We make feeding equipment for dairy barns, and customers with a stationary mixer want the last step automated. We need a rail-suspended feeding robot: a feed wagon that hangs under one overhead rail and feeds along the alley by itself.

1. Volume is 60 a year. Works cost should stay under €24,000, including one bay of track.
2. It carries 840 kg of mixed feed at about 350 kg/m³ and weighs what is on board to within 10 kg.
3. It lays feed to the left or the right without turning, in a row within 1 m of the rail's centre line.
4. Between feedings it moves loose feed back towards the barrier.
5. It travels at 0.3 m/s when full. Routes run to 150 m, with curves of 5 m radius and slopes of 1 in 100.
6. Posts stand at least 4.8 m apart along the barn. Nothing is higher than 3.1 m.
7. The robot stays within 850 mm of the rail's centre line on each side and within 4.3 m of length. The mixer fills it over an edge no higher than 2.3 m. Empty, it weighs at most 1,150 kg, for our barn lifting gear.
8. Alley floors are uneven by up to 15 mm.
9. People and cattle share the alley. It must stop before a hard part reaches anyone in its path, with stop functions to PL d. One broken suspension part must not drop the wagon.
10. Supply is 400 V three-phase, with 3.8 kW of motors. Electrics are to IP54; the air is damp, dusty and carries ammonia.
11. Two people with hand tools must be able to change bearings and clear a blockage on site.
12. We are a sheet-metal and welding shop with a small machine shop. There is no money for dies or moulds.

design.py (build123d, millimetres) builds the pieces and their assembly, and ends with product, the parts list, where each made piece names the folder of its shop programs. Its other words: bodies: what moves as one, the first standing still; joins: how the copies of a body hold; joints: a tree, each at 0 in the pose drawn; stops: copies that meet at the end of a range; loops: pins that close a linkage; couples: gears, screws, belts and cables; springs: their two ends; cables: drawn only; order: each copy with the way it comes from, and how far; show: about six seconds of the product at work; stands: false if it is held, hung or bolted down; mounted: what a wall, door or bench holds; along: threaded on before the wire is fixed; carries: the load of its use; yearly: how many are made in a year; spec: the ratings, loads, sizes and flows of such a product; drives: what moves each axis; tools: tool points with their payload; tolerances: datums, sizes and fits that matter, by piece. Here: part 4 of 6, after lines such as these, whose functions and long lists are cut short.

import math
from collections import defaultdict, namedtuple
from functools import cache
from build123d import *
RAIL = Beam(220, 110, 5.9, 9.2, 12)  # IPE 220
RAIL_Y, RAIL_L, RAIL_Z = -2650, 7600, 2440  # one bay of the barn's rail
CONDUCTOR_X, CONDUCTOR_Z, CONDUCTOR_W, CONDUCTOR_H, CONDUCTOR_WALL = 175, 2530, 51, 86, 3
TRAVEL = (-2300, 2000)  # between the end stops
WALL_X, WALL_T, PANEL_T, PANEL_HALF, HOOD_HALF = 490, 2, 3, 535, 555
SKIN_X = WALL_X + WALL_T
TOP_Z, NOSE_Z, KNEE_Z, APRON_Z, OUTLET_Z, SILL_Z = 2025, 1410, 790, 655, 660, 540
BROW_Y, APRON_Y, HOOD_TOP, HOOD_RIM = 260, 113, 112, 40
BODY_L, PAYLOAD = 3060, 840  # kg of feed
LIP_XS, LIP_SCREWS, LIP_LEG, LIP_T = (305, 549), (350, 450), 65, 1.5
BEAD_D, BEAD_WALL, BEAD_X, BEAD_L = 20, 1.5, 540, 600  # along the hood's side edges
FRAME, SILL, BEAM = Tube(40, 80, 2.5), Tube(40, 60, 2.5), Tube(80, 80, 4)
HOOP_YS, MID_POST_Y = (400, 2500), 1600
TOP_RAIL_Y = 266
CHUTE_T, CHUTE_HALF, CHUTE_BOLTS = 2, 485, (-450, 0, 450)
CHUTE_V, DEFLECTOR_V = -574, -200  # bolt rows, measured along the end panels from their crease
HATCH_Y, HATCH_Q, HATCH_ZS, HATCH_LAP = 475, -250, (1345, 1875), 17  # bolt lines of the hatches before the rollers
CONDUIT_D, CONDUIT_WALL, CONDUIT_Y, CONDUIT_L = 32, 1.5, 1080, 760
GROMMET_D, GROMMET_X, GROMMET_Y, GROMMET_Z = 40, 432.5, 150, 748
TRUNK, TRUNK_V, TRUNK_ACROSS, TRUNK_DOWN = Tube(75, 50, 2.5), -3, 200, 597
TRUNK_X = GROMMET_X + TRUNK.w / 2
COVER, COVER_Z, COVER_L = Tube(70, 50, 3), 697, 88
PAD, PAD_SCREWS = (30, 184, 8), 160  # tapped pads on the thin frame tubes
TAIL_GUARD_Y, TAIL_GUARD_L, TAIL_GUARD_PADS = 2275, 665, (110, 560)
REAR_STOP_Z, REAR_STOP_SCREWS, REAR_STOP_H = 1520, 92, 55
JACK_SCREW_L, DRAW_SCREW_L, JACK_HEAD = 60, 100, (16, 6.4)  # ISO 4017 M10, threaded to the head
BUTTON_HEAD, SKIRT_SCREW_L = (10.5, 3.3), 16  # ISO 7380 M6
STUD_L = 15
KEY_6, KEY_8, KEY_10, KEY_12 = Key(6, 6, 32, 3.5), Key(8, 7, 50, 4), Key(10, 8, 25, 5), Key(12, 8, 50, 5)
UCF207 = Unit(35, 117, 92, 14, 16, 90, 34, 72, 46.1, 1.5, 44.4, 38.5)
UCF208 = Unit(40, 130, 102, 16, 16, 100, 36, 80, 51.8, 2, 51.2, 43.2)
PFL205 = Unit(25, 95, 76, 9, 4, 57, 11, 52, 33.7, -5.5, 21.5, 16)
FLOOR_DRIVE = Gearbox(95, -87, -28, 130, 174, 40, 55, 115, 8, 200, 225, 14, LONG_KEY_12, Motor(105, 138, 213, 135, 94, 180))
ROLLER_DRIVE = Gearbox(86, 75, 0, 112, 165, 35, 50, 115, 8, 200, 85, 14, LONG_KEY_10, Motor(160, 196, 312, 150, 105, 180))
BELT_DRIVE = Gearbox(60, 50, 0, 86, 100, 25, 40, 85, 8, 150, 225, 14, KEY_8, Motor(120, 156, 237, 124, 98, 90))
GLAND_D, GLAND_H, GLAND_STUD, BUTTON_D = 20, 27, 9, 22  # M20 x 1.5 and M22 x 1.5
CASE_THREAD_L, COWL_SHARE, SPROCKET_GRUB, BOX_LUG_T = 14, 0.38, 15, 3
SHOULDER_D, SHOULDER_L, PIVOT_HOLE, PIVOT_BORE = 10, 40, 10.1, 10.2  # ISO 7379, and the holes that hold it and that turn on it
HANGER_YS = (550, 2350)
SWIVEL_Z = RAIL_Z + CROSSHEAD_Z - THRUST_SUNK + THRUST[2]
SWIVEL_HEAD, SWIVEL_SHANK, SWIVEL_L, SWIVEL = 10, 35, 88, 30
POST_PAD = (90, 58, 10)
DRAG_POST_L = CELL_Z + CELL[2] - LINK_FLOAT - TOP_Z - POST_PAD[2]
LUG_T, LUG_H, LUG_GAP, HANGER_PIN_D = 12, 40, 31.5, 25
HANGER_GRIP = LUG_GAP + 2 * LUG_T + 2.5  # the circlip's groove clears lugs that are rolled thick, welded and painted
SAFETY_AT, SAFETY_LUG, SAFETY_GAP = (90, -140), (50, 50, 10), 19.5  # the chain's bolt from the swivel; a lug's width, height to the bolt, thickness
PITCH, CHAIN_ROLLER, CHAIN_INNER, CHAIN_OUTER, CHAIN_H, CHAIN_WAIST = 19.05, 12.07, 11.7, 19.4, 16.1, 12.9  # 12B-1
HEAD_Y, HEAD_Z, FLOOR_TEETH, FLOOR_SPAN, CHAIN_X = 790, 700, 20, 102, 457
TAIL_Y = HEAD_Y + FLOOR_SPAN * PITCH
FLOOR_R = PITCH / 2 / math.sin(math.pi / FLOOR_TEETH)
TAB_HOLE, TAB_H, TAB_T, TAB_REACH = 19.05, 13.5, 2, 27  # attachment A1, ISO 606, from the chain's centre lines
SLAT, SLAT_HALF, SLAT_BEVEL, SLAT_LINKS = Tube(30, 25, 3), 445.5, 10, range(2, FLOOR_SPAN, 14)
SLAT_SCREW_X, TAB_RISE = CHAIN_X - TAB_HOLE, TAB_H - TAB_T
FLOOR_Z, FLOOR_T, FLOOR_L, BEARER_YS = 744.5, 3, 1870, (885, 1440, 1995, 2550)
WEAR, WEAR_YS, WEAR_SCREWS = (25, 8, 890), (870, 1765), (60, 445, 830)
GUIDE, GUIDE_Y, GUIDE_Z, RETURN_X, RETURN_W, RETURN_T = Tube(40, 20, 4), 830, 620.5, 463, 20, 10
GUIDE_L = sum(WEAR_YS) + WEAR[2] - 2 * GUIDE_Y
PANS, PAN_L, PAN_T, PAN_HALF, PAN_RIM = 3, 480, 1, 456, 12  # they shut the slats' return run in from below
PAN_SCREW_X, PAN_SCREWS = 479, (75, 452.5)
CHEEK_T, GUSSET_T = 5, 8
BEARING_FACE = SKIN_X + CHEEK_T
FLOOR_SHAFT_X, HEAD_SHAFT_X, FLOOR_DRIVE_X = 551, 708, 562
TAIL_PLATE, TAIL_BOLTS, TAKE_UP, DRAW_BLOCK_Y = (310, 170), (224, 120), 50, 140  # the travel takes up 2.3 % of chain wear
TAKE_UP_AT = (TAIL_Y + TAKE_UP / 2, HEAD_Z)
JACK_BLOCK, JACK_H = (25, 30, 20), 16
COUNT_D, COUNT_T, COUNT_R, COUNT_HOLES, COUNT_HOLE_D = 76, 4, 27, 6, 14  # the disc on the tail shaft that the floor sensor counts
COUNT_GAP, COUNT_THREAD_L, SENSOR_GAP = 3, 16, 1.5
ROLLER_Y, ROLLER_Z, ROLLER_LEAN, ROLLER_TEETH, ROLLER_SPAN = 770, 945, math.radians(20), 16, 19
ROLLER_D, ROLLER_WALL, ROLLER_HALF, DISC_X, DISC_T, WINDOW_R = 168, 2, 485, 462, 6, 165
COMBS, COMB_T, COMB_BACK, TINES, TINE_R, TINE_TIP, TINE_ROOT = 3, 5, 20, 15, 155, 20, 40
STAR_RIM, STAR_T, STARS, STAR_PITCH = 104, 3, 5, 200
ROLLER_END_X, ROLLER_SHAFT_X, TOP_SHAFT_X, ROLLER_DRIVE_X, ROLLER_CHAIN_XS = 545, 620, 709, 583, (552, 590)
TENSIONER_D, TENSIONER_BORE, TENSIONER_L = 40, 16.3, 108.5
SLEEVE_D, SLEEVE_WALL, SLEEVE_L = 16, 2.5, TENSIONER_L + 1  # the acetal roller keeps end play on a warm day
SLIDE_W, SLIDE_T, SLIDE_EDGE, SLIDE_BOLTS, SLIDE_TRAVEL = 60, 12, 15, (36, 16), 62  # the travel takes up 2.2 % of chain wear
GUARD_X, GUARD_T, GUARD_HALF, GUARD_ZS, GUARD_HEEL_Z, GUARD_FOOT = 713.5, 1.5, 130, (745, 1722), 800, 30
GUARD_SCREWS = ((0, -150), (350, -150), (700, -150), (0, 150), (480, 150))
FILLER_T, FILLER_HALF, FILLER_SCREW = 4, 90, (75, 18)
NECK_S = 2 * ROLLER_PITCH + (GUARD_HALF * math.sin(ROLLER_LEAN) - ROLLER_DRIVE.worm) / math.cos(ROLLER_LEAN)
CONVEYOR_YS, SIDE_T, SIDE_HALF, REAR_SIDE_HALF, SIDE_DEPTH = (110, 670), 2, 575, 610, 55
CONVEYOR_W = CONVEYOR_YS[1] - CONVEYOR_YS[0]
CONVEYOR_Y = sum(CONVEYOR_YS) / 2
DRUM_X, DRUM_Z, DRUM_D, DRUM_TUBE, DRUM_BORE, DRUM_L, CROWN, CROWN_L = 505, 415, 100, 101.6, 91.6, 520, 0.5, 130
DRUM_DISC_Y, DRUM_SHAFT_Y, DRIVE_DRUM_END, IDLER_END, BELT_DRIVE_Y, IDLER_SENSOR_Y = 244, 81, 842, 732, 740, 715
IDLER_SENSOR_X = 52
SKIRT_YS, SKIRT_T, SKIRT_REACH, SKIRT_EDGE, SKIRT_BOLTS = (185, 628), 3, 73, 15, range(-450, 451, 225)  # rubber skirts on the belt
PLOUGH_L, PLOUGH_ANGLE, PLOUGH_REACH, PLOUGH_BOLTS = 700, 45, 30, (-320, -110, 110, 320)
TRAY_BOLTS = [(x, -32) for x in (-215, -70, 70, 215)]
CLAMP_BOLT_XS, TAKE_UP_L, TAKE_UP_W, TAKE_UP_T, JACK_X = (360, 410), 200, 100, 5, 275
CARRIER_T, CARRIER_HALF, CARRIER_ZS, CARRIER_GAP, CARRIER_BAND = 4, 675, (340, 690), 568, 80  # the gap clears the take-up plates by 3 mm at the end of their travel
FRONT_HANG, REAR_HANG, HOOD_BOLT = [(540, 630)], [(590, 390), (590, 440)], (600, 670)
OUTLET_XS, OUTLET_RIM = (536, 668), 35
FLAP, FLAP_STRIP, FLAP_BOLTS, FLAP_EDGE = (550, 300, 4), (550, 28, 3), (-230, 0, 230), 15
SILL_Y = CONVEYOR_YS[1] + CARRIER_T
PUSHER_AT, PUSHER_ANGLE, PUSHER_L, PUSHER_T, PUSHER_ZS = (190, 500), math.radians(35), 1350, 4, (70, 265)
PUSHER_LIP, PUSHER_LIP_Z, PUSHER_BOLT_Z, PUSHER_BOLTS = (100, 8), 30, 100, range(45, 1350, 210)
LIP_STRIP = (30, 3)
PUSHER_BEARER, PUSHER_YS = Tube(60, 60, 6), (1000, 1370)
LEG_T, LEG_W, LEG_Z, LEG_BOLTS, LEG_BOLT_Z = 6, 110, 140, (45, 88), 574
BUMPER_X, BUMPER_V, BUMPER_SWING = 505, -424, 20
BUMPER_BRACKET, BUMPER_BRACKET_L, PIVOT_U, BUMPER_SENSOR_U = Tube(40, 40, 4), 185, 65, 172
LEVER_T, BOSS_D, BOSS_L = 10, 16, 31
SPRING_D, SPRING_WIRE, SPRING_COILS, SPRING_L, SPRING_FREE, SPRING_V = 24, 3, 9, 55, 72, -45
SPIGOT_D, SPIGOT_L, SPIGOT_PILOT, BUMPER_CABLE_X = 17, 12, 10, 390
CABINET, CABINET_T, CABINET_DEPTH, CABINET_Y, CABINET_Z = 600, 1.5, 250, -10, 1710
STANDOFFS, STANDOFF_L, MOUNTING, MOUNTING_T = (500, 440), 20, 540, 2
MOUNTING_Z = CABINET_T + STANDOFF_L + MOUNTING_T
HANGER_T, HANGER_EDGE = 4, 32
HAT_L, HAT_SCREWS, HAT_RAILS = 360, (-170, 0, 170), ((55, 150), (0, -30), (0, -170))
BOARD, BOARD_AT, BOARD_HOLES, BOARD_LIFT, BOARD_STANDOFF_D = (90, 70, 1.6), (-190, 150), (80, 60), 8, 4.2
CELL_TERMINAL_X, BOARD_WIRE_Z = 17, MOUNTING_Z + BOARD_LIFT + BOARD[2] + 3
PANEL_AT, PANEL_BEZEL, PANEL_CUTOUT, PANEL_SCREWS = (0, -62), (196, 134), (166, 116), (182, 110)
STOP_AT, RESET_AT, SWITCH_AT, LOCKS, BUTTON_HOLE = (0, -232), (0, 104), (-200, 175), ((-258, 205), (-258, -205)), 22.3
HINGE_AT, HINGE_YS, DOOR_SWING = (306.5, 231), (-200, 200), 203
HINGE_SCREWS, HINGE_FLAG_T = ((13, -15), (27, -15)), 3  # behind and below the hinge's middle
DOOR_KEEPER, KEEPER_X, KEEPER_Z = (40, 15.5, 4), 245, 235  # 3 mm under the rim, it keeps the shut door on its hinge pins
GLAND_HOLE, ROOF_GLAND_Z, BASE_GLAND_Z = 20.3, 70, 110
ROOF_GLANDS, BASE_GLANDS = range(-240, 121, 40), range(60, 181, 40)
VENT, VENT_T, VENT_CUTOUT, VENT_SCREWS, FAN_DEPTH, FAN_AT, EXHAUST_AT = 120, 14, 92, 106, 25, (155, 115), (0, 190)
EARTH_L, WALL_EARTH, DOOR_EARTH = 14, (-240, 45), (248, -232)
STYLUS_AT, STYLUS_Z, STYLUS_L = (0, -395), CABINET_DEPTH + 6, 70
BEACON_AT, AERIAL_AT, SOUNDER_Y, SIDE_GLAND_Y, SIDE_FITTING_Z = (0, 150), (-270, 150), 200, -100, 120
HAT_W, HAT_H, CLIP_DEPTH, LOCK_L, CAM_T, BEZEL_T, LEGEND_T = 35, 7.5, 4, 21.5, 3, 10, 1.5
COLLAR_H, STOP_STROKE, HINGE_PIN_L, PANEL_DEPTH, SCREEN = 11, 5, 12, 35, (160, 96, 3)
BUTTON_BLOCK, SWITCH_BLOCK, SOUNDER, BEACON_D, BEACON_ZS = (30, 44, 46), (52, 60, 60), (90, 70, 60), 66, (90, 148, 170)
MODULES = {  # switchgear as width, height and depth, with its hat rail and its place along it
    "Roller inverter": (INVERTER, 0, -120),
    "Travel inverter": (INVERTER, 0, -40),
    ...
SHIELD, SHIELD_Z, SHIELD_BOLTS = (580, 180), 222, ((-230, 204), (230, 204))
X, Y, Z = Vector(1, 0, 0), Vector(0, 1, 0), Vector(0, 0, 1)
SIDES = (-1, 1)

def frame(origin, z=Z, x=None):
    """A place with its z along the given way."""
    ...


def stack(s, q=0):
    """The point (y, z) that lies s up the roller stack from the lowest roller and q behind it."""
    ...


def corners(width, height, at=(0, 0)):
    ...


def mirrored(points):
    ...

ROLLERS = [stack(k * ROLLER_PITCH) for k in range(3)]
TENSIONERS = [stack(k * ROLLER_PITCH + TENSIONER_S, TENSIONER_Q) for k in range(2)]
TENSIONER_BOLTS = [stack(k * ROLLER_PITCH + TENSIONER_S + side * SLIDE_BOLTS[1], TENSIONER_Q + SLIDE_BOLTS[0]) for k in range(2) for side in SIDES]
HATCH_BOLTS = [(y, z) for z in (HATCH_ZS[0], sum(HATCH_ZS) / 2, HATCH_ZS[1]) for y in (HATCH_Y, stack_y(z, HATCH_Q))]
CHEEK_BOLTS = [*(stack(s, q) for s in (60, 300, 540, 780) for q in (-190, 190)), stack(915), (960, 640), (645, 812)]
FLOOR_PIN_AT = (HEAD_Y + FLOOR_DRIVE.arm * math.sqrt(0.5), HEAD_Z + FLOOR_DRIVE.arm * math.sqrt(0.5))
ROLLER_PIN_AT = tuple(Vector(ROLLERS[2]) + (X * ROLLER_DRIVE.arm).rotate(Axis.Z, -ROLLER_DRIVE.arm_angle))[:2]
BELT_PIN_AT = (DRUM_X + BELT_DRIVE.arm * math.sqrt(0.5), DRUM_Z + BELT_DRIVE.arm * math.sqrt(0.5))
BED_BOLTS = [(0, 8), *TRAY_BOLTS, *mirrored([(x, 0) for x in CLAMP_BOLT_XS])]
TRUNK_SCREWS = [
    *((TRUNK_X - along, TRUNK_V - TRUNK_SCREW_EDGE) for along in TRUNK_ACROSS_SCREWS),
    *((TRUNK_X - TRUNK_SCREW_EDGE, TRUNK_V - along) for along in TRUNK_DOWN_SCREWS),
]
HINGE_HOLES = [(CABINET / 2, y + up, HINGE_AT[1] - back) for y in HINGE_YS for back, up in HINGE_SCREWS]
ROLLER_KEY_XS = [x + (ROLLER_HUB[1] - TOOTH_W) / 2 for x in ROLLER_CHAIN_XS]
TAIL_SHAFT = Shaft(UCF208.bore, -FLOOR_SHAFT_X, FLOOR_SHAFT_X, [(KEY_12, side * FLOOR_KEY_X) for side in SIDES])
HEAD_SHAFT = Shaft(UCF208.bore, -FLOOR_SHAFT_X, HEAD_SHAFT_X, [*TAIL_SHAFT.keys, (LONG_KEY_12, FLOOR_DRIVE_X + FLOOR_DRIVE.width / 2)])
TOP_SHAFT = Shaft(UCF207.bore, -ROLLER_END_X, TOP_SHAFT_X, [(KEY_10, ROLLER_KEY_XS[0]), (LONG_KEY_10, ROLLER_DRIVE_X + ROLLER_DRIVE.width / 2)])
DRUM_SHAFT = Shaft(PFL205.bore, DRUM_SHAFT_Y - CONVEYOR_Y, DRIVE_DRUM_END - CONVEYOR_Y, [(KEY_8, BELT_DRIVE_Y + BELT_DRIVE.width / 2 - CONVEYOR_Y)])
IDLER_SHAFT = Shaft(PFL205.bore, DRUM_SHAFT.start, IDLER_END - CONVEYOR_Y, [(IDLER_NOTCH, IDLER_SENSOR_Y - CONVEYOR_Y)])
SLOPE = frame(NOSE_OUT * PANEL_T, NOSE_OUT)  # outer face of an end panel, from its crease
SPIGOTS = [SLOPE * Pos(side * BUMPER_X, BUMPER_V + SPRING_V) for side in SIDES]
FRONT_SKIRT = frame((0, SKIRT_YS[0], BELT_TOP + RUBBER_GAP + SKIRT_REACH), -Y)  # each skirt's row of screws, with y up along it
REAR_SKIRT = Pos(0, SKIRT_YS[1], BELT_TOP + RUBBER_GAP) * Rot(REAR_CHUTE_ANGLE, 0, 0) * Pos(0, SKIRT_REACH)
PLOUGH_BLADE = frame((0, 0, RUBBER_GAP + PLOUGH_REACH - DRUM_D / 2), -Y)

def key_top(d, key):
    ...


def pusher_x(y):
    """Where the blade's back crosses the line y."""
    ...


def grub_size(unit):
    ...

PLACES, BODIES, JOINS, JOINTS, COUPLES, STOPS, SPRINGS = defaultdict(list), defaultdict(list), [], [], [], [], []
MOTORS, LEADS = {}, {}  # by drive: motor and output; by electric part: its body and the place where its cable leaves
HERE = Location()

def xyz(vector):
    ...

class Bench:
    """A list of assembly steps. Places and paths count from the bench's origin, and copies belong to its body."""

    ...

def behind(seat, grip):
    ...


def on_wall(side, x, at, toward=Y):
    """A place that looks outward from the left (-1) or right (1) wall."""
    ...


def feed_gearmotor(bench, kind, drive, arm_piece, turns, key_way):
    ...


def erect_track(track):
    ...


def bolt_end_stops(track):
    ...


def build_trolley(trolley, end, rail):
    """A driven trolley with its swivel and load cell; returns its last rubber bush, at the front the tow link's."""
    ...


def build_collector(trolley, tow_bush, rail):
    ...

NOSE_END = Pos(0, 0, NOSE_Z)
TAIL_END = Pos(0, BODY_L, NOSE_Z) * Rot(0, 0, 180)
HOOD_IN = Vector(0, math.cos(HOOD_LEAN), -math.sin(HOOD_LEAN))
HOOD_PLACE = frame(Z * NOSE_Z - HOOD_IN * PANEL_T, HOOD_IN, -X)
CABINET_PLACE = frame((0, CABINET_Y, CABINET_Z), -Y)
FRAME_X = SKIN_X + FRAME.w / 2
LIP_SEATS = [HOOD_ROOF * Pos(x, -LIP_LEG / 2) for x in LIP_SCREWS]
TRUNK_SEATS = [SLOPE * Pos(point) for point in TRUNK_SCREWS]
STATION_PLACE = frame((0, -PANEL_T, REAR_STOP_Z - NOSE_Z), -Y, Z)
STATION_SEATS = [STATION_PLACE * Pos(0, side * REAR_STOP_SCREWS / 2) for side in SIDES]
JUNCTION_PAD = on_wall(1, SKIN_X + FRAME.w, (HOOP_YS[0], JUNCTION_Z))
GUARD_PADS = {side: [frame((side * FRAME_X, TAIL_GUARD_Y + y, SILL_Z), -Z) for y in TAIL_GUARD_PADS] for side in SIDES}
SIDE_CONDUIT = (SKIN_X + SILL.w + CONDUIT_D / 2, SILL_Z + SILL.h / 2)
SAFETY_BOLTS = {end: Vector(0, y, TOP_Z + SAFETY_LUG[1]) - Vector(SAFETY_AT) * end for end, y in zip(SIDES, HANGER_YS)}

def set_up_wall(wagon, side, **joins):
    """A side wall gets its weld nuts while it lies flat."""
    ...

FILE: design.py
def weld_body(wagon):
    """Welds the body."""
    left = set_up_wall(wagon, -1)
    bearers = [wagon.put("Floor bearer", frame((-WALL_X, y, FLOOR_Z - FLOOR_T - SILL.h / 2), X), X * 20, weld=left) for y in BEARER_YS]
    floor = wagon.put("Floor", Pos(0, HEAD_Y, FLOOR_Z), X * 1100, weld=[left, *bearers])
    across = [wagon.put("Pusher bearer", frame((0, y, SILL_Z), X, Z), Z * -80, weld=left) for y in PUSHER_YS]
    right = set_up_wall(wagon, 1, weld=[floor, *bearers, *across])
    baffle = wagon.put("Top baffle", Pos(0, ROLLERS[2][0], TOP_Z - BEAM.h), Z * 250, weld=[left, right])
    bars = [wagon.put("Crossbar", frame((-SKIN_X, y, TOP_Z - BEAM.h / 2), X), Z * 100, weld=[left, right]) for y in HOOP_YS]
    beam = wagon.put("Top beam", frame((0, HOOP_YS[0] + BEAM.w / 2, TOP_Z - BEAM.h / 2), Y), Z * 100, weld=[*bars, baffle])
    for side, wall in zip(SIDES, (left, right)):
        out, x = X * side * 60, side * FRAME_X
        top = wagon.put("Top rail", frame((x, TOP_RAIL_Y, TOP_Z - FRAME.h / 2), Y), out, weld=[wall, *bars])
        lintel = wagon.put("Lintel", frame((x, APRON_Y, OUTLET_Z + SILL.h / 2), Y), out, weld=wall)
        sill = wagon.put("Sill", frame((x, SILL_Y, SILL_Z + SILL.h / 2), Y), out, weld=wall)
        post = wagon.put("Front post", frame((x, HOOP_YS[0], OUTLET_Z + SILL.h)), out, weld=[wall, top, lintel])
        wagon.push("Rail cap", frame((x, TOP_RAIL_Y, TOP_Z - FRAME.h / 2), -Y), 20, weld=top)
        for pad in GUARD_PADS[side]:
            wagon.push("Screw pad", pad, 20, weld=sill)
        for y in (MID_POST_Y, HOOP_YS[1]):
            wagon.put("Side post", frame((x, y, SILL_Z + SILL.h)), out, weld=[wall, top, sill])
        wagon.put("Outlet cheek", frame((0, SILL_Y - CARRIER_T / 2, DRUM_Z), -Y * side, X * side), out, weld=[wall, lintel, sill])
        guide = frame((side * WALL_X, GUIDE_Y + (side + 1) * GUIDE_L / 2, GUIDE_Z), -Y * side, -X * side)
        wagon.put("Return guide", guide, Y * 2100, weld=wall)
        if side < 0:
            for y in (700, 1250):
                wagon.push("Cable loop", Pos(x, y, TOP_Z), 20, weld=top)
    for y in (2250, 2750):
        wagon.push("Cable loop", on_wall(1, SKIN_X + SILL.w, (y, SIDE_CONDUIT[1]), Z), 20, weld=sill)
    wagon.push("Screw pad", JUNCTION_PAD, 20, weld=post)
    tubes = []
    for (x, z), way, base in ((SIDE_CONDUIT, X, sill), ((0, TOP_Z + CONDUIT_D / 2), Z, beam)):
        place = frame((x, CONDUIT_Y, z), Y)
        tubes.append((wagon.put("Conduit", place, way * 20, weld=base), place, CONDUIT_L, "Conduit bush"))
    for end, y, bar, hoop in zip(SIDES, HANGER_YS, bars, HOOP_YS):
        for x in (-LUG_GAP / 2 - LUG_T, LUG_GAP / 2):
            wagon.put("Hanger lug", frame((x, y, TOP_Z), X), Z * 20, weld=beam)
        for side in SIDES:
            wagon.put("Safety lug", frame(SAFETY_BOLTS[end] + Y * side * SAFETY_GAP / 2, Y * side, X * -side), Z * 20, weld=bar)
        pad = wagon.push("Post pad", Pos(0, hoop, TOP_Z), 20, weld=bar)
        post = wagon.push("Drag post", Pos(0, hoop, TOP_Z + POST_PAD[2]), 20, weld=pad)
        wagon.push("Drag pin", Pos(0, hoop, TOP_Z + POST_PAD[2] + DRAG_POST_L), 40, press=post)

    nose = wagon.studded("Nose panel", NOSE_END, TRUNK_SEATS, Y * -150, weld=[left, right])
    rear = wagon.studded("Rear panel", TAIL_END, STATION_SEATS, Y * 150, weld=[left, right])
    hood = wagon.studded("Hood", HOOD_PLACE, LIP_SEATS, HOOD_IN * -300, weld=[left, right, bars[0]])
    for side in SIDES:
        place = HOOD_PLACE * frame((side * BEAD_X, 0, -BEAD_D / 2), Y)
        tubes.append((wagon.put("Hood bead", place, HOOD_IN * -30, weld=hood), place, BEAD_L, "Bead plug"))
    wagon.earth("body", HOOD_PLACE * frame((-150, 560), -Z), hood)
    for x, z, across in ((300, SIDE_CONDUIT[1], Z), (0, 720, X), *((side * BUMPER_CABLE_X, 720, X) for side in SIDES)):
        wagon.push("Cable loop", frame((x, BODY_L - APRON_Y + PANEL_T, z), Y, across), 20, weld=rear)
    wagon.push("Carrier", frame((0, CONVEYOR_YS[0], DRUM_Z), -Y), 150, weld=nose)
    wagon.put("Cable cover", Pos(GROMMET_X, CONVEYOR_YS[0] - COVER.h, COVER_Z), Y * -150, weld=nose)
    for x in (-STANDOFFS[0] / 2, STANDOFFS[0] / 2):
        group = wagon.aside(Pos(x, CABINET_Y, CABINET_Z))
        hanger = group.put("Cabinet hanger", HERE, weld=hood)
        for end in SIDES:
            group.weld_nut(8, frame((0, HANGER_T, end * STANDOFFS[1] / 2), Y), hanger)
        wagon.fit(f"cabinet hanger at {x:g}", group, Y * -300)
    for end, panel in ((NOSE_END, nose), (TAIL_END, rear)):
        for x in (-BUMPER_X, BUMPER_X):
            wagon.push("Bumper bracket", end * SLOPE * frame((x, BUMPER_V + BUMPER_BRACKET.h / 2), Z, -X), 120, weld=panel)
        for place in SPIGOTS:
            wagon.push("Spring spigot", end * place, 150, weld=panel)
    for side, wall in zip(SIDES, (left, right)):
        wagon.push("Wall grommet", on_wall(side, SKIN_X, (GROMMET_Y, GROMMET_Z)), 50, press=wall)
    for tube, place, length, end_piece in tubes:
        for mouth in (behind(place, 0), place * Pos(0, 0, length)):
            wagon.push(end_piece, mouth, 15, press=tube)
    wagon.push("Nose grommet", frame((GROMMET_X, APRON_Y, GROMMET_Z), Y), 20, press=nose)
    wagon.put("Filling lip", HOOD_PLACE, Z * 80)
    for seat in LIP_SEATS:
        wagon.push("Lock nut M5", HOOD_PLACE * seat * Pos(0, 0, LIP_T), STUD_L)


def keyed_sprocket(bench, piece, place, bore, key):
    sprocket = bench.at(place).put(piece, HERE, Z * (-240 if piece == "Floor sprocket" else 170))
    bench.grub(8, place * frame((key_top(bore, key), 0, SPROCKET_GRUB), X))
    return sprocket


def clamp_rubber(row, rubber, cover, screws):
    """Screws a rubber strip between a sheet and its cover."""
    row.push(rubber, HERE, 20)
    row.push(cover, Pos(0, 0, SKIRT_T), 20)
    for x in screws:
        row.push("Skirt screw", Pos(x, 0, SKIRT_T + SIDE_T), SKIRT_SCREW_L + 1)
        row.push("Lock nut M6", behind(Pos(x, 0), SIDE_T), 12)


def fit_floor_conveyor(wagon):
    for side in SIDES:
        for y in WEAR_YS:
            upper = frame((side * CHAIN_X, y, FLOOR_Z + WEAR[1] / 2), Y, -X)
            lower = frame((side * RETURN_X, y, GUIDE_Z + RETURN_T / 2), Y)
            from_above = (Y * (MID_POST_Y - WEAR[2] / 2 - y), Z * 1300)
            wagon.put("Wear strip", upper, Z * 100, *from_above)
            wagon.put("Return strip", lower, X * side * -60, Y * (MID_POST_Y - y), Z * -150)
            for along in WEAR_SCREWS:
                wagon.push("Strip screw", upper * frame((0, WEAR[1] / 2 - 0.5, along), Y), 100, via=from_above)
                wagon.push("Lock nut M5", upper * frame((0, -WEAR[1] / 2 - FLOOR_T, along), -Y), 12, via=(X * side * -80, Z * -65, Y * -40, Z * -200))
                wagon.push("Tapping screw", lower * frame((0, RETURN_T / 2 + GUIDE.wall, along), Y), 14, via=(Y * -60, Z * -100))
    sprockets = []
    for turns, piece, shaft, y, path in (
        ("floor", "Head shaft", HEAD_SHAFT, HEAD_Y, (Y * -45, Z * (ROLLER_Z - HEAD_Z), X * -1400)),
        ("tail shaft", "Tail shaft", TAIL_SHAFT, TAIL_Y, (X * -1400,)),
    ):
        axis = frame((0, y, HEAD_Z), X)
        wagon.at(axis).joint(turns)
        group = wagon.aside(axis, turns)
        bar = group.put(piece, HERE)
        for side, (key, z) in zip(SIDES, shaft.keys):
            group.key(key, shaft.d, z, bar)
            sprockets.append(keyed_sprocket(group, "Floor sprocket", frame((0, 0, side * CHAIN_X), -Z * side), shaft.d, key))
        wagon.fit(turns, group, *path)
    chains = [wagon.wind("Floor chain", frame((side * CHAIN_X, HEAD_Y, HEAD_Z), -X * side)) for side in SIDES]
    for head, tail, chain in zip(sprockets, sprockets[2:], chains):
        COUPLES.append({"follows": "tail shaft", "drive": "floor", "between": [tail, head], "belt": chain})
    for run in SIDES:
        for link in SLAT_LINKS:
            y = HEAD_Y + link * PITCH
            slat = frame((0, y, HEAD_Z + run * (FLOOR_R + TAB_RISE)), -X * run)
            through_window = (Y * (ROLLER_Y - y - 40), X * -1100) if run > 0 else ()
            group = wagon.aside(slat)
            channel = group.put("Slat", HERE)
            for side in SIDES:
                group.push("Slat nut", frame((0, SLAT.wall, side * SLAT_SCREW_X), Y), 30, weld=channel)
            wagon.fit(channel.lower(), group, Y * 40, Z * run * 180, *through_window)
            for side in SIDES:
                wagon.bolt(6, 12, slat * frame((0, -TAB_T, side * SLAT_SCREW_X), -Y), via=(Y * 40, Z * run * 150, *through_window))


ROLLER_NAMES = ("lower roller", "middle roller", "top roller")
UP_STACK = Vector(0, math.sin(ROLLER_LEAN), math.cos(ROLLER_LEAN))
BEHIND_STACK = UP_STACK.cross(X)
FILLER_PLACE = frame((-BEARING_FACE, *stack(NECK_S, GUARD_HALF)), BEHIND_STACK, -UP_STACK)


def bearing_bolts(unit, place):
    return [place * Pos(point) for point in corners(unit.bolts, unit.bolts)]


def bearing_nuts(bench, unit, place, plate):
    """Weld nuts inside the plate, so that a bearing unit can be changed from outside."""
    for seat in bearing_bolts(unit, place):
        bench.push("Bearing nut", behind(seat, CHEEK_T), 5, weld=plate)


def flange_bearing(bench, unit, place, turns):
    """Slides a square bearing unit on to its shaft."""
    seat = bench.at(place)
    housing = seat.copy(f"Bearing housing {unit.bore}")
    seat.bring([housing, seat.copy(f"Bearing insert {unit.bore}", HERE, turns)], Z * 220)
    return housing


def lock_insert(bench, unit, place, turns):
    bench.at(place, turns).grub(grub_size(unit), frame((unit.bore / 2, 0, unit.grub_at), X))


def fit_take_up(wagon, side):
    """A tail bearing on its sliding plate; the right one carries the floor's sensor."""
    place = on_wall(side, BEARING_FACE, (TAIL_Y, HEAD_Z), Z)
    group = wagon.aside()
    plate = group.put("Tail plate", frame((min(side * SKIN_X, side * BEARING_FACE), TAIL_Y, HEAD_Z), X))
    group.put("Draw block", frame((side * BEARING_FACE, TAIL_Y + DRAW_BLOCK_Y, HEAD_Z), Y, Z * side), X * side * 20, weld=plate)
    bearing_nuts(group, UCF208, place, plate)
    wagon.fit(f"tail plate {side}", group, X * side * 80)
    for point in corners(*TAIL_BOLTS, TAKE_UP_AT):
        wagon.bolt(10, 20, on_wall(side, BEARING_FACE, point))
    housing = flange_bearing(wagon, UCF208, place, "tail shaft")
    lock_insert(wagon, UCF208, place, "tail shaft")
    if side < 0:
        wagon.push(f"Shaft cap {UCF208.bore}", place, 40, press=housing)
    else:
        disc = wagon.at(place * Pos(0, 0, FLOOR_SHAFT_X - BEARING_FACE), "tail shaft")
        disc.push("Pulse disc", HERE, 20)
        disc.bolt(8, 16, Pos(0, 0, COUNT_T))
        wagon.push("Pulse bracket", place * Rot(0, 0, 45) * Pos(0, 0, UCF208.flange), 60)
        disc.at(Rot(0, 0, 45), "wagon").sensor("floor pulses", Pos(COUNT_R, 0, COUNT_T + SENSOR_GAP), COUNT_GAP + PANEL_T - SENSOR_GAP)
    for k, seat in enumerate(bearing_bolts(UCF208, place)):
        wagon.bolt(12, 35, seat * Pos(0, 0, UCF208.flange + (PANEL_T if side > 0 and k in (0, 3) else 0)))
    draw = frame((side * (BEARING_FACE + JACK_H), BODY_L - APRON_Y + PANEL_T, HEAD_Z), Y)
    wagon.put("Nut M10", behind(draw, PANEL_T), X * side * 40)
    wagon.push("Draw screw", draw, DRAW_SCREW_L + 1)


def fit_rollers(wagon):
    shafts = {}
    for turns, centre in zip(ROLLER_NAMES, ROLLERS):
        axis = frame((0, *centre), -X, UP_STACK)
        wagon.at(frame((0, *centre), X)).joint(turns)
        group = wagon.aside(axis, turns)
        shafts[turns] = group.put("Top roller shaft" if turns == "top roller" else "Roller shaft", HERE)
        discs = [group.push("Roller disc", frame((0, 0, side * DISC_X), Z * side), 260, weld=shafts[turns]) for side in SIDES]
        tube = group.push("Roller tube", HERE, 1300, weld=discs)
        rows = [group.at(Rot(0, 0, 360 * k / COMBS)) for k in range(COMBS)]
        combs = [row.put("Roller comb", frame((0, 0, (k - 1) * TINE_TIP), Y, Z), X * 40, weld=tube) for k, row in enumerate(rows)]
        for k, row in enumerate(rows):
            for along in range(STARS):
                row.at(Rot(0, 0, -180 / COMBS)).put("Roller star", Pos(0, 0, (along - STARS // 2) * STAR_PITCH), X * 60, weld=[tube, combs[k - 1], combs[k]])
        wagon.fit(turns, group, X * -1300)

    seats = [(UCF208, (HEAD_Y, HEAD_Z), "floor"), *((UCF207, centre, turns) for centre, turns in zip(ROLLERS, ROLLER_NAMES))]
    for side in SIDES:
        inner = min(side * SKIN_X, side * BEARING_FACE)
        group = wagon.aside()
        cheek = group.put("Cheek", frame((inner, HEAD_Y, HEAD_Z), X))
        pin = group.push("Torque pin", on_wall(side, SKIN_X, FLOOR_PIN_AT if side > 0 else ROLLER_PIN_AT), 10, weld=cheek)
        if side > 0:
            group.put("Pin gusset", frame((BEARING_FACE, *FLOOR_PIN_AT), Y + Z, Z - Y), X * 110, weld=[cheek, pin])
        else:
            group.put("Guard filler", FILLER_PLACE, X * -20, weld=cheek)
        for point in TENSIONER_BOLTS:
            group.weld_nut(10, behind(on_wall(side, SKIN_X, point, UP_STACK), 0), cheek)
        for centre in ROLLERS:
            group.push("Wrap ring", behind(on_wall(side, SKIN_X, centre), 0), 20, weld=cheek)
        for unit, centre, _ in seats:
            bearing_nuts(group, unit, on_wall(side, BEARING_FACE, centre), cheek)
        if side > 0:
            group.push("Cheek plug", on_wall(side, BEARING_FACE, ROLLER_PIN_AT), 20, press=cheek)
            for point in TENSIONER_BOLTS:  # they blank the holes that only the left cheek uses
                group.bolt(10, 20, on_wall(side, BEARING_FACE, point))
        wagon.fit(f"cheek {side}", group, X * side * 260)
        for point in CHEEK_BOLTS:
            wagon.bolt(8, 16, on_wall(side, BEARING_FACE, point))
        for unit, centre, turns in seats:
            place = on_wall(side, BEARING_FACE, centre)
            housing = flange_bearing(wagon, unit, place, turns)
            for seat in bearing_bolts(unit, place):
                wagon.bolt(12, 35, seat * Pos(0, 0, unit.flange))
            lock_insert(wagon, unit, place, turns)
            if turns not in (ROLLER_NAMES if side < 0 else ["floor"]):  # the ends that carry no drive
                wagon.push(f"Shaft cap {unit.bore}", place, 40, press=housing)
        fit_take_up(wagon, side)
        wagon.put("Hatch cover", frame((min(side * SKIN_X, side * (SKIN_X + WALL_T)), HATCH_Y, HATCH_ZS[0]), X), X * side * 60)
        for point in HATCH_BOLTS:
            wagon.bolt(8, 16, on_wall(side, SKIN_X + WALL_T, point))

    for centre in TENSIONERS:
        wagon.push("Tensioner slide", on_wall(-1, BEARING_FACE, centre, BEHIND_STACK), 140)
    for point in TENSIONER_BOLTS:
        wagon.bolt(10, 30, on_wall(-1, BEARING_FACE + SLIDE_T, point))
    for plane, pair in enumerate(((2, 1), (1, 0))):
        sprockets = []
        for k in pair:
            hub = wagon.at(frame((0, *ROLLERS[k]), -X, UP_STACK), ROLLER_NAMES[k])
            hub.key(KEY_10, UCF207.bore, ROLLER_KEY_XS[plane], shafts[hub.body])
            sprockets.append(keyed_sprocket(hub, "Roller sprocket", Pos(0, 0, ROLLER_CHAIN_XS[plane]), UCF207.bore, KEY_10))
        chain = wagon.wind("Roller chain", on_wall(-1, ROLLER_CHAIN_XS[plane], ROLLERS[pair[1]], UP_STACK))
        COUPLES.append({"follows": ROLLER_NAMES[pair[1]], "drive": ROLLER_NAMES[pair[0]], "between": sprockets[::-1], "belt": chain})
    for centre in TENSIONERS:
        slide = wagon.at(on_wall(-1, BEARING_FACE + SLIDE_T, centre))
        slide.push("Tensioner sleeve", HERE, 120)
        slide.push("Chain tensioner", Pos(0, 0, (SLEEVE_L - TENSIONER_L) / 2), 120)
        slide.bolt(10, 120, Pos(0, 0, SLEEVE_L))

    for kind, drive, turns, shaft, bar, axis, x, toward in (
        ("Roller", ROLLER_DRIVE, "top roller", TOP_SHAFT, shafts["top roller"], frame((0, *ROLLERS[2]), -X, UP_STACK), ROLLER_DRIVE_X, Y),
        ("Floor", FLOOR_DRIVE, "floor", HEAD_SHAFT, "Head shaft-1", frame((0, HEAD_Y, HEAD_Z), X), FLOOR_DRIVE_X, -Y),
    ):
        hub = wagon.at(axis, turns)
        hub.key(drive.key, shaft.d, shaft.keys[-1][1], bar)
        feed_gearmotor(wagon.at(frame(hub.point(Z * x), hub.way(Z), toward)), kind, drive, "Feed torque arm", turns, hub.way(X))
    guard = wagon.aside()
    cover = guard.put("Chain guard", frame((-GUARD_X, HEAD_Y, HEAD_Z), X))
    guard.push("Guard back", FILLER_PLACE, 20, weld=cover)
    wagon.fit("chain guard", guard, X * -260)
    for point in GUARD_SCREWS:
        wagon.push("Screw M5x8", on_wall(-1, BEARING_FACE + GUARD_T, stack(*point)), 12)
    for point in mirrored([FILLER_SCREW]):
        wagon.push("Screw M5x8", FILLER_PLACE * Pos(*point, GUARD_T), 12)
    for k in range(PANS):
        pan = frame((0, GUIDE_Y + k * PAN_L, GUIDE_Z - GUIDE.wall), -Z, -X)
        wagon.put("Return pan", pan, Z * -4, Y * (PANS - k) * PAN_L, Z * -150)
        for point in mirrored([(PAN_SCREW_X, y) for y in PAN_SCREWS]):
            wagon.push("Screw M5x8", pan * Pos(*point, PAN_T), 12)
    wagon.put("Tail guard", Pos(0, TAIL_GUARD_Y, SILL_Z - PAD[2] - GUARD_T), Z * -80)
    for pad in GUARD_PADS[-1] + GUARD_PADS[1]:
        for end in SIDES:
            wagon.push("Screw M5x8", pad * Pos(0, end * PAD_SCREWS / 2, PAD[2] + GUARD_T), 12)
    chute, from_below, from_above = wagon.aside(), (Y * 150, Z * -400), (Z * 1300,)
    chute.put("Front chute", NOSE_END)
    clamp_rubber(chute.at(FRONT_SKIRT), "Belt skirt", "Skirt strip", SKIRT_BOLTS)
    wagon.fit("front chute", chute, *from_below)
    wagon.put("Tail deflector", TAIL_END, *from_above)
    for end, row, path in ((NOSE_END, CHUTE_V, from_below), (TAIL_END, DEFLECTOR_V, from_above)):
        for x in CHUTE_BOLTS:
            wagon.bolt(8, 16, end * SLOPE * Pos(x, row), PANEL_T + CHUTE_T, path)


DRUM_NAMES = {-1: "cross belt", 1: "idler drum"}


def fit_cross_conveyor(wagon):
    conveyor = wagon.aside(Pos(0, CONVEYOR_Y, DRUM_Z))

    def on_side(end, point, lift=0, side=1):
        return frame((point[0], end * (CONVEYOR_W / 2 + lift), point[1]), Y * end, X * side)

    def build_side(end, piece):
        group = conveyor.aside()
        sheet = group.put(piece, on_side(end, (0, 0), side=-end))
        for side in SIDES:
            group.put("Jack block", frame((side * JACK_X, end * CONVEYOR_W / 2, 0), -X * side, Z * end * side), Y * end * 40, weld=sheet)
        conveyor.fit(piece.lower(), group, Y * end * 60)
        conveyor.push("Eye bolt" if end < 0 else "Bolt M8x16", on_side(end, BED_BOLTS[0]), 17)
        for side, turns in DRUM_NAMES.items():
            group = conveyor.aside(on_side(end, (side * DRUM_X, 0), TAKE_UP_T, side))
            group.put("Take-up plate", Pos(0, 0, -TAKE_UP_T))
            housing = group.copy("Drum bearing housing")
            group.bring([housing, group.copy(f"Bearing insert {PFL205.bore}", Rot(0, 0, 90), turns)], Z * 20)
            length, lift = 20, PFL205.flange
            if end > 0 and side > 0:
                group.push("Sensor bracket", Pos(0, 0, lift), 40)
                length, lift = 25, lift + PANEL_T
            for point in mirrored([(PFL205.bolts / 2, 0)]):
                group.bolt(8, length, Pos(*point, lift), lift + TAKE_UP_T)
            conveyor.fit(f"take-up {side} {end}", group, Y * end * 60)
            for x in CLAMP_BOLT_XS:
                conveyor.bolt(8, 20, on_side(end, (side * x, 0), TAKE_UP_T))
            conveyor.put("Nut M10", frame((side * JACK_X, end * (CONVEYOR_W / 2 + JACK_H), 0), -X * side), Y * end * 40)
            conveyor.push("Jack screw", frame((side * (DRUM_X - TAKE_UP_L - JACK_SCREW_L), end * (CONVEYOR_W / 2 + JACK_H), 0), -X * side), JACK_SCREW_L + 1)
        return housing

    bed = conveyor.put("Slider bed", HERE)
    for end in SIDES:
        for point in BED_BOLTS:
            conveyor.push("Stainless weld nut", behind(on_side(end, point), 2 * SIDE_T), 5, weld=bed)
    plough = conveyor.at(Rot(0, 0, PLOUGH_ANGLE))
    plough.put("Belt plough", HERE, Z * -100, weld=bed)
    clamp_rubber(plough.at(PLOUGH_BLADE), "Plough blade", "Plough strip", PLOUGH_BOLTS)
    build_side(1, "Conveyor rear")
    shells, shafts = {}, {}
    for side, turns in DRUM_NAMES.items():
        axis = frame((side * DRUM_X, 0, 0), Y, Z)
        conveyor.at(axis).joint(turns)
        drum = conveyor.aside(axis, turns)
        shafts[side] = drum.put("Drum shaft" if side < 0 else "Idler shaft", HERE)
        discs = [drum.push("Drum disc", frame((0, 0, end * DRUM_DISC_Y), Z * end), 220, weld=shafts[side]) for end in SIDES]
        shells[side] = drum.push("Drum shell", HERE, 750, weld=discs)
        conveyor.fit(turns, drum, Y * -800)
    belt = conveyor.put("Cross belt", HERE, Y * -600)
    COUPLES.append({"follows": DRUM_NAMES[1], "drive": DRUM_NAMES[-1], "between": [shells[1], shells[-1]], "belt": belt})
    housing = build_side(-1, "Conveyor front")
    for side, turns in DRUM_NAMES.items():
        for end in SIDES:
            lock_insert(conveyor, PFL205, on_side(end, (side * DRUM_X, 0), TAKE_UP_T, side) * Rot(0, 0, 90), turns)
    (key, z), = DRUM_SHAFT.keys
    conveyor.at(frame((-DRUM_X, 0, 0), Y, Z), DRUM_NAMES[-1]).key(key, DRUM_SHAFT.d, z, shafts[-1])
    conveyor.push("Bearing cover", on_side(-1, (DRUM_X, 0), TAKE_UP_T), 35, press=housing)
    tip = IDLER_SHAFT.d / 2 + SENSOR_GAP
    conveyor.sensor("belt pulses", frame((DRUM_X - tip, IDLER_SENSOR_Y - CONVEYOR_Y, 0), -X), IDLER_SENSOR_X + PANEL_T - tip)
    clamp_rubber(conveyor.at(conveyor.origin.inverse() * REAR_SKIRT), "Belt skirt", "Rear chute", SKIRT_BOLTS)
    conveyor.put("Belt tray", HERE, Z * -60)
    for end in SIDES:
        for point in TRAY_BOLTS:
            conveyor.bolt(8, 16, on_side(end, point, SIDE_T))
    wagon.fit("cross conveyor", conveyor, Z * -300)

    for y, way, points in ((CONVEYOR_YS[0] - CARRIER_T, -Y, FRONT_HANG), (SILL_Y, Y, REAR_HANG)):
        for x, z in mirrored(points):
            wagon.bolt(8, 16, frame((x, y, z), way), CARRIER_T + SIDE_T)
    pin = frame((-BELT_PIN_AT[0], SILL_Y, BELT_PIN_AT[1]), Y)
    wagon.push("Belt torque pin", pin, 20)
    wagon.bolt(12, 30, behind(pin, CARRIER_T), via=(X * -150,))
    feed_gearmotor(wagon.at(frame((-DRUM_X, BELT_DRIVE_Y, DRUM_Z), Y)), "Belt", BELT_DRIVE, "Belt torque arm", DRUM_NAMES[-1], Z)
    for side in SIDES:
        wagon.put("Outlet hood", frame((side * OUTLET_XS[0], CONVEYOR_Y, CARRIER_ZS[1]), -Z, X * side), X * side * 150)
        for y, way_out in ((CONVEYOR_YS[0] - CARRIER_T, ()), (CONVEYOR_YS[1] - SIDE_T, (Y * -100, Z * -70, X * side * 200))):
            wagon.bolt(8, 16, frame((side * HOOD_BOLT[0], y, HOOD_BOLT[1]), -Y), CARRIER_T + SIDE_T, head_via=way_out)
        flap = wagon.at(on_wall(side, OUTLET_XS[1], (CONVEYOR_Y, HOOD_BOLT[1]), Y * side))
        flap.push("Outlet flap", HERE, 20)
        flap.push("Flap strip", Pos(0, 0, FLAP[2]), 20)
        for along in FLAP_BOLTS:
            flap.bolt(8, 20, Pos(along, 0, FLAP[2] + FLAP_STRIP[2]), SIDE_T + FLAP[2] + FLAP_STRIP[2], nut="Lock nut")


def fit_bumpers(wagon):
    for number, (swings, end) in enumerate((("front bumper", NOSE_END), ("rear bumper", TAIL_END))):
        panel = wagon.at(end * SLOPE * Pos(0, BUMPER_V))
        group = panel.aside(HERE, swings)
        bow = group.put("Bumper bow", HERE)
        for x in (-BUMPER_X, BUMPER_X):
            lever = group.put("Bumper lever", frame((x, 0, 0), -X, Z), Z * -50, weld=bow)
            group.push("Bumper boss", frame((x, 0, PIVOT_U), X), 30, weld=lever)
            spring = panel.push("Bumper spring", Pos(x, SPRING_V), 130)
            SPRINGS.append({"copy": spring, "from": ["wagon", xyz(panel.point((x, SPRING_V, 0)))], "to": [swings, xyz(panel.point((x, SPRING_V, SPRING_L)))]})
        panel.fit(swings, group, Z * BUMPER_BRACKET_L)
        for side in SIDES:
            seat = frame((side * (BUMPER_X + BUMPER_BRACKET.w / 2), 0, PIVOT_U), X * side)
            panel.push("Shoulder screw", seat, 60)
            panel.push("Lock nut M8", behind(seat, SHOULDER_L), 20)
            tip = BUMPER_X - LEVER_T / 2 - SENSOR_GAP
            panel.sensor(f"{swings} {side}", frame((side * tip, 0, BUMPER_SENSOR_U), -X * side), tip - BUMPER_X + BUMPER_BRACKET.w / 2, "Safety switch")
        panel.at(frame((BUMPER_X, 0, PIVOT_U), X)).joint(swings, range=[0, BUMPER_SWING])
        STOPS.extend({"joint": swings, "at": angle, "between": [lever, f"Bumper bracket-{2 * number + 2}"]} for angle in (0, BUMPER_SWING))


def fit_wiring_boxes(wagon):
    nose = wagon.at(NOSE_END * SLOPE)
    nose.put("Down trunking", frame((GROMMET_X, TRUNK_V, TRUNK.h / 2), -Y), Z * 160)
    nose.put("Cross trunking", frame((TRUNK_X, TRUNK_V - TRUNK.w / 2, TRUNK.h / 2), -X, -Y), Z * 60)
    for point in TRUNK_SCREWS:
        nose.push("Lock nut M5", Pos(*point, TRUNK.wall), 65)
    junction, station = wagon.at(JUNCTION_PAD * Pos(0, 0, PAD[2])), wagon.at(TAIL_END * STATION_PLACE)
    junction.push("Junction box", HERE, 160)
    station.bring([station.copy("Stop station"), station.copy("Stop station head", Pos(0, 0, REAR_STOP_H))], Z * 20)
    station.lead("rear stop", frame((-34, 0, 15), -X))
    for box, pitch, fastener in ((junction, PAD_SCREWS, "Screw M5x10"), (station, REAR_STOP_SCREWS, "Lock nut M5")):
        for side in SIDES:
            box.push(fastener, Pos(0, side * pitch / 2, BOX_LUG_T), 60)


def build_door(cabinet, shell):
    face = Pos(0, 0, CABINET_DEPTH)
    door = cabinet.aside(face, "door")
    leaf = door.put("Cabinet door", behind(HERE, 0))
    hinges = [frame((HINGE_AT[0], y, HINGE_AT[1]), Y) for y in HINGE_YS]
    for hinge in hinges:
        door.put("Hinge upper half", face.inverse() * hinge, X * 20, weld=leaf)
    door.put("Door keeper", Pos(KEEPER_X, CABINET_T - CABINET / 2, KEEPER_Z - CABINET_DEPTH), Z * -20, weld=leaf)
    door.earth("door", behind(Pos(DOOR_EARTH), CABINET_T), leaf)
    door.put("Door gasket", Pos(0, 0, -CABINET_T), Z * -30, glue=leaf)
    panel = door.at(Pos(PANEL_AT))
    bezel = panel.copy("Touch panel")
    panel.bring([bezel, panel.copy("Touch screen", Pos(0, 0, BEZEL_T - SCREEN[2]), glue=bezel)], Z * 40)
    panel.lead("panel", frame((PANEL_CUTOUT[0] / 2 - 1, 0, 8 - PANEL_DEPTH), X))
    for point in corners(*PANEL_SCREWS):
        panel.push("Screw M4x8", behind(Pos(point), CABINET_T), 45)
    for name, point, under, moving, contacts, size in (
        ("Stop button", STOP_AT, "Stop disc", "head", "Stop contacts", BUTTON_BLOCK),
        ("Reset button", RESET_AT, "Legend holder", "cap", "Reset contacts", BUTTON_BLOCK),
        ("Main switch", SWITCH_AT, "Switch plate", "knob", "Main switch contacts", SWITCH_BLOCK),
    ):
        door.push(under, Pos(point), 20)
        button = door.at(Pos(*point, LEGEND_T))
        button.bring([button.copy(name), button.copy(f"{name} {moving}")], Z * 20)
        door.push(contacts, behind(Pos(point), CABINET_T), 40)
        for k, y in enumerate((12, -12)):
            door.lead(f"{name.lower()} {k + 1}", frame((point[0] + size[0] / 2, point[1] + y, 8 - size[2]), X))
    locks = ("upper lock", "lower lock")
    for turns, point in zip(locks, LOCKS):
        lock = door.at(Pos(point))
        lock.bring([lock.copy("Lock housing"), lock.copy("Lock spindle", HERE, turns)], Z * 30)
        lock.push("Locknut M20", behind(HERE, CABINET_T), 30)
        cam = lock.put("Lock cam", Pos(0, 0, -LOCK_L), Z * -20, body=turns)
        lock.at(HERE, turns).bolt(6, 12, behind(HERE, LOCK_L + CAM_T))
        lock.joint(turns, range=[0, 90], holds_by=[cam, shell])
    cabinet.fit("door", door, X * 16, Z * 100)
    for hinge in hinges:
        cabinet.put("Hinge lower half", hinge, Y * -(HINGE_PIN_L + 2), X * 20)
    for point in HINGE_HOLES:
        cabinet.push("Screw M5x10", frame(point, X) * Pos(0, 0, HINGE_FLAG_T), 20)
    cabinet.put("Stylus", frame((*STYLUS_AT, STYLUS_Z), -Y), Z * 20, body="stylus")
    cabinet.at(hinge).joint("door", range=[0, DOOR_SWING], after=dict.fromkeys(locks, 90), holds_by=[cam, shell], lifts_off=True)
    cabinet.at(Pos(*STYLUS_AT, STYLUS_Z), "door").joint("stylus", "ball", slack=True)

def fit_cabinet(wagon):
    box = wagon.aside(CABINET_PLACE)
    roof, base = frame((0, CABINET / 2, 0), -Y), frame((0, -CABINET / 2, 0), Y, -X)
    shell = box.put("Cabinet shell", HERE)
    box.put("Cabinet roof", roof, Y * 40, weld=shell)
    box.put("Cabinet base", base, Y * -40, weld=shell)
    box.earth("inner", frame((CABINET / 2 - CABINET_T, *WALL_EARTH), -X), shell)
    box.earth("outer", frame((150, 150), -Z), shell)
    for point in HINGE_HOLES:
        box.push("Clinch nut M5", behind(frame(point, X), CABINET_T), 40, press=shell)

    def through_wall(pieces, point, way):
        seat = box.at(frame(point, way))
        seat.bring([seat.copy(piece) for piece in pieces], Z * 15)
        box.push("Locknut M20", behind(frame(point, way), CABINET_T), 40, via=(X * (20 if point[0] < 0 else -20), Z * 250))

    for x in ROOF_GLANDS:
        through_wall(["Cable gland"], (x, CABINET / 2, ROOF_GLAND_Z), Y)
    for x in BASE_GLANDS:
        through_wall(["Cable gland"], (x, -CABINET / 2, BASE_GLAND_Z), -Y)
    through_wall(["Cable gland"], (-CABINET / 2, SIDE_GLAND_Y, SIDE_FITTING_Z), -X)
    through_wall(["Sounder", "Sounder lid"], (-CABINET / 2, SOUNDER_Y, SIDE_FITTING_Z), -X)
    through_wall(["Beacon base", "Beacon lens", "Beacon cap"], (BEACON_AT[0], CABINET / 2, BEACON_AT[1]), Y)
    through_wall(["Aerial"], (AERIAL_AT[0], CABINET / 2, AERIAL_AT[1]), Y)
    for piece, seat in (("Filter fan", frame((-FAN_AT[0], -CABINET / 2, FAN_AT[1]), -Y)), ("Exhaust filter", frame(EXHAUST_AT, -Z))):
        box.push(piece, seat, FAN_DEPTH + 5)
        for point in corners(VENT_SCREWS, VENT_SCREWS):
            box.push("Screw M4x8", behind(seat * Pos(point), CABINET_T), 50, via=(Z * 250,))
    box.put("Cable shield", frame((0, -CABINET / 2, SHIELD_Z), -Z), Y * -40)
    for x, z in SHIELD_BOLTS:
        box.bolt(8, 16, frame((x, -CABINET / 2 - CABINET_T, z), -Y), 2 * CABINET_T, (Y * 20, Z * 100))
    wagon.fit("cabinet", box, Y * -450)

    cabinet = wagon.at(CABINET_PLACE)
    for point in corners(*STANDOFFS):
        cabinet.push("Plate standoff", Pos(*point, CABINET_T), 270)
    gear = cabinet.aside(Pos(0, 0, MOUNTING_Z))
    plate = gear.put("Mounting plate", HERE)
    for point in corners(*BOARD_HOLES, BOARD_AT):
        gear.put("Board standoff", Pos(*point, -MOUNTING_T), Z * -15, press=plate)
    for x, y in HAT_RAILS:
        for along in HAT_SCREWS:
            gear.push("Clinch nut M4", behind(Pos(x + along, y), MOUNTING_T), 10, press=plate)
    gear.push("Weighing board", Pos(*BOARD_AT, BOARD_LIFT), 10)
    for point in corners(*BOARD_HOLES, BOARD_AT):
        gear.push("Screw M3x6", Pos(*point, BOARD_LIFT + BOARD[2]), 10)
    rails = []
    for x, y in HAT_RAILS:
        rails.append(gear.push("Hat rail", Pos(x, y), 20))
        for along in HAT_SCREWS:
            gear.push("Screw M4x8", Pos(x + along, y, 1), 20)
    for piece, (_, row, *places) in MODULES.items():
        for along in places:
            gear.push(piece, Pos(HAT_RAILS[row]) * Pos(along, 0, HAT_H), 150, clamp=rails[row])
    cabinet.fit("switchgear", gear, Z * 260)
    for point in corners(*STANDOFFS):
        cabinet.bolt(8, 16, Pos(*point, MOUNTING_Z))
    build_door(cabinet, shell)


def hang_wagon(wagon):
    for end, y in zip(SIDES, HANGER_YS):
        seat = frame((LUG_GAP / 2 + LUG_T, y, TOP_Z + LUG_H), X)
        pin = wagon.push("Hanger pin", seat, 70)
        wagon.push("Shaft circlip", behind(seat, HANGER_GRIP), 10, snap=pin)
        seat = frame(SAFETY_BOLTS[end] + Y * end * (SAFETY_GAP / 2 + SAFETY_LUG[2]), Y * end)
        wagon.push("Safety bolt", seat, 60)
        wagon.push("Lock nut M12", behind(seat, SHOULDER_L), 20)
    along = Y.rotate(Axis.Z, math.degrees(PUSHER_ANGLE))
    pusher = wagon.aside()
    face = pusher.at(frame(PUSHER_AT, Z, along) * Pos(0, PUSHER_T))
    blade = face.put("Pusher blade", HERE)
    for y in PUSHER_YS:
        pusher.put("Pusher leg", Pos(pusher_x(y), y, LEG_Z), X * 100, weld=blade)
    face.put("Pusher lip", frame((0, 0, PUSHER_LIP_Z), -Y), Y * 40)
    strip = face.at(frame((0, PUSHER_LIP[1], PUSHER_BOLT_Z), Y))
    strip.push("Lip strip", HERE, 40)
    for x in PUSHER_BOLTS:
        strip.bolt(8, 25, Pos(x, 0, LIP_STRIP[1]), LIP_STRIP[1] + PUSHER_LIP[1] + PUSHER_T, nut="Lock nut")
    wagon.fit("feed pusher", pusher, Z * -70, X * 1400)
    for y in PUSHER_YS:
        for x in LEG_BOLTS:
            wagon.bolt(10, 30, frame((pusher_x(y) + x, y + LEG_T, LEG_BOLT_Z), Y), LEG_T + PUSHER_BEARER.wall, (X * 400, Y * -60, Z * -300))


def lay_out():
    track = Bench("track")
    rail = erect_track(track)
    track.at(frame((0, HANGER_YS[0], RAIL_Z + RAIL.flange), Y)).joint("front trolley", "slide", "travel", range=list(TRAVEL))
    track.at(Pos(0, HANGER_YS[0], SWIVEL_Z), "front trolley").joint("wagon", name="front swivel", range=[-SWIVEL, SWIVEL])
    track.at(Pos(0, HANGER_YS[1], SWIVEL_Z), "wagon").joint("rear trolley", name="rear swivel", range=[-SWIVEL, SWIVEL])
    rear = track.aside(Pos(0, HANGER_YS[1], RAIL_Z) * Rot(0, 0, 180), "rear trolley")
    build_trolley(rear, "rear", rail)
    track.fit("rear trolley", rear, Y * 3000)
    front = track.aside(Pos(0, 0, RAIL_Z), "front trolley")
    build_collector(front, build_trolley(front.at(Pos(0, HANGER_YS[0])), "front", rail), rail)
    track.fit("front trolley", front, Y * -3600)
    track.put("Conductor end cap", Pos(CONDUCTOR_X, RAIL_Y, CONDUCTOR_Z) * Rot(0, 0, 180), Y * -30, press="Conductor housing-1")
    bolt_end_stops(track)
    STOPS.append({"joint": "travel", "at": TRAVEL[0], "between": ["Buffer lug-3", "Rubber buffer-1"]})
    STOPS.append({"joint": "travel", "at": TRAVEL[1], "between": ["Buffer lug-1", "Rubber buffer-4"]})

    wagon = track.aside(HERE, "wagon")
    for stage in (weld_body, fit_floor_conveyor, fit_rollers, fit_cross_conveyor, fit_wiring_boxes, fit_bumpers, fit_cabinet):
        stage(wagon)
    track.fit("wagon", wagon, Z * -250, X * 2200)
    hang_wagon(track.at(HERE, "wagon"))
    return track.steps


ORDER = lay_out()


# ---------------------------------------------------------------- cables

CABLES, BEND_RATIO = [], 3.2  # between glands, loops and conduits the cables are tied down
DARK, PALE, BLUE_CORE, EARTH = "black rubber", "#b9bcc0 plastic", "#1f3f8f plastic", "#7fb52a plastic"
IN_CABINET = Bench("wagon", CABINET_PLACE)


def cable(d, finish, *route, ease=0):
    """A cable along the corners of a route; one that hangs free begins to bend up to ease before each corner.

    A lead is one of its ends, and a body's name holds for the corners after it.
    """
    body, bodies, points = "wagon", [], []
    for item in route:
        body = item if isinstance(item, str) else getattr(item, "body", body)
        if not isinstance(item, str):
            bodies.append(body)
            points.append(item.point() if isinstance(item, Bench) else Vector(item))
    legs = [b - a for a, b in zip(points, points[1:])]
    through = [(bodies[0], points[0], legs[0])]
    for body, corner, before, after in zip(bodies[1:], points[1:], legs, legs[1:]):
        tightest = BEND_RATIO * d * math.tan(math.radians(before.get_angle(after)) / 2)
        back = max(tightest, min(ease, 0.45 * before.length, 0.45 * after.length))
        through += [(body, corner - before.normalized() * back, before), (body, corner + after.normalized() * back, after)]
    through.append((bodies[-1], points[-1], legs[-1]))
    CABLES.append({"d": d, "finish": finish, "through": [[body, xyz(point), xyz(way.normalized())] for body, point, way in through]})


def beside(route, offset):
    """A route that runs parallel to another; the offset stands square to the first leg."""
    points = [Vector(p) for p in route]
    lane = [points[0] + offset]
    for before, corner, after in zip(points, points[1:], points[2:]):
        a, b = (corner - before).normalized(), (after - corner).normalized()
        mitre = offset - a * (offset.dot(b) / (1 + a.dot(b)))
        lane.append(corner + mitre)
        offset = mitre - b * mitre.dot(b)
    return [*lane, points[-1] + offset]


def ahead(name, distance):
    """The last corner of a cable, straight out from a lead, and the lead."""
    return LEADS[name].body, LEADS[name].point(Z * distance), LEADS[name]


def inside(*points):
    return [IN_CABINET.point(p) for p in points]


def terminal(piece, end, across, depth, copy=0):
    """A terminal at the top (1) or bottom (-1) of a piece of switchgear, in the cabinet's frame."""
    size, row, *places = MODULES[piece]
    return Vector(HAT_RAILS[row]) + Vector(places[copy] + across, end * size[1] / 2, depth)


def jumper(d, finish, a, b, level):
    cable(d, finish, *inside(a, (a.X, level, a.Z), (b.X, level, b.Z), b))


def from_door(d, finish, name, x, turn, level, depth, to):
    """Runs to the hinge side of the door, where a loop out to the level turn lets the door open fully."""
    start = (CABINET_PLACE.inverse() * LEADS[name].origin).position
    loop = [(x, turn, start.Z), (x, turn, depth), *([(x, level, depth)] if level != turn else [])]
    fixed = inside(*loop, (to.X, level, depth), (to.X, level, to.Z), to)
    cable(d, finish, LEADS[name], *inside((x, start.Y, start.Z)), "wagon", *fixed)


def wire_cabinet():
    from_door(10, DARK, "main switch 2", 252, -256, -256, 130, terminal("Circuit breaker", -1, 0, 60))
    jumper(8, DARK, terminal("Circuit breaker", 1, -10, 45), terminal("Contactor", 1, 0, 45), -100)
    jumper(8, DARK, terminal("Contactor", -1, -2, 60), terminal("Contactor", -1, 2, 60, 1), -240)
    jumper(8, DARK, terminal("Contactor", 1, 0, 45, 1), terminal("Terminal row", 1, -24, 45), -100)
    jumper(8, DARK, terminal("Terminal row", 1, 26, 50), terminal("Belt inverter", -1, 26, 50), -40)
    inverters = [piece for piece in MODULES if "inverter" in piece]
    for left, right in zip(inverters, inverters[1:]):
        jumper(8, DARK, terminal(left, -1, 12, 142), terminal(right, -1, -12, 142), 36)
        jumper(4, PALE, terminal(left, -1, 16, 128), terminal(right, -1, -18, 128), 44)
    jumper(4, PALE, terminal("Controller", 1, -12, 50), terminal("Roller inverter", -1, 0, 50), 42)
    jumper(6, DARK, terminal("Circuit breaker", 1, 14, 76), terminal("Power supply", -1, 0, 76), -104)
    jumper(4, BLUE_CORE, terminal("Power supply", 1, -10, 60), terminal("Safety relay", 1, 14, 60), 36)
    jumper(4, BLUE_CORE, terminal("Power supply", 1, 6, 50), terminal("Controller", 1, 56, 50), 36)
    jumper(4, BLUE_CORE, terminal("Power supply", -1, 10, 62), terminal("Cabinet heater", 1, 0, 62), -104)
    jumper(5, PALE, terminal("Terminal row", 1, 12, 38), terminal("Controller", 1, 44, 38), 50)
    jumper(5, PALE, terminal("Terminal row", 1, 0, 38), terminal("Safety relay", 1, 0, 38), 40)
    from_door(6, PALE, "panel", 212, -205, -120, 180, terminal("Controller", -1, -15, 84))
    for k, name in enumerate(("reset button 1", "reset button 2", "stop button 2", "stop button 1")):
        from_door(3, BLUE_CORE, name, 240 - 6 * k, 10 if "stop" in name else -200, -93 - 6 * k, 165 - 5 * k, terminal("Safety relay", -1, 10 * k - 15, 122))
    for copy, across in enumerate((-12, 16)):
        jumper(3, BLUE_CORE, terminal("Safety relay", -1, across, 92), terminal("Contactor", 1, -16, 92, copy), -110)
    board = Vector(*BOARD_AT, BOARD_WIRE_Z) - Y * BOARD[1] / 2
    jumper(5, PALE, board, terminal("Controller", 1, -50, board.Z), 50)
    jumper(4, BLUE_CORE, Vector(-FAN_AT[0], FAN_DEPTH - CABINET / 2, FAN_AT[1]), terminal("Controller", -1, -56, 76), -118)
    stud = CABINET / 2 - GLAND_STUD
    aerial, beacon = terminal("Controller", 1, -60, 84), terminal("Controller", 1, -24, 84)
    cable(3, DARK, *inside((AERIAL_AT[0], stud, AERIAL_AT[1]), (AERIAL_AT[0], 40, AERIAL_AT[1]), aerial + Y * 20, aerial))
    cable(4, BLUE_CORE, *inside((BEACON_AT[0], stud, BEACON_AT[1]), (BEACON_AT[0], 275, BEACON_AT[1]), (beacon.X, 275, BEACON_AT[1]), beacon + Y * 150, beacon))
    earth = terminal("Terminal row", -1, 28, WALL_EARTH[1])
    cable(4, EARTH, *inside(earth, (earth.X, *WALL_EARTH)), LEADS["inner earth"])
    earth, (x, y) = terminal("Terminal row", -1, 20, 57), DOOR_EARTH
    loop = [(262, y + 110, 218), (262, y + 110, 140), (262, y, 140), (262, y, earth.Z), (earth.X, y, earth.Z)]
    cable(4, EARTH, LEADS["door earth"], *inside((x, y, 218)), "wagon", *inside(*loop, earth))
    cable(5, EARTH, LEADS["outer earth"], LEADS["outer earth"].point(Z * 60), *ahead("body earth", 60), ease=50)
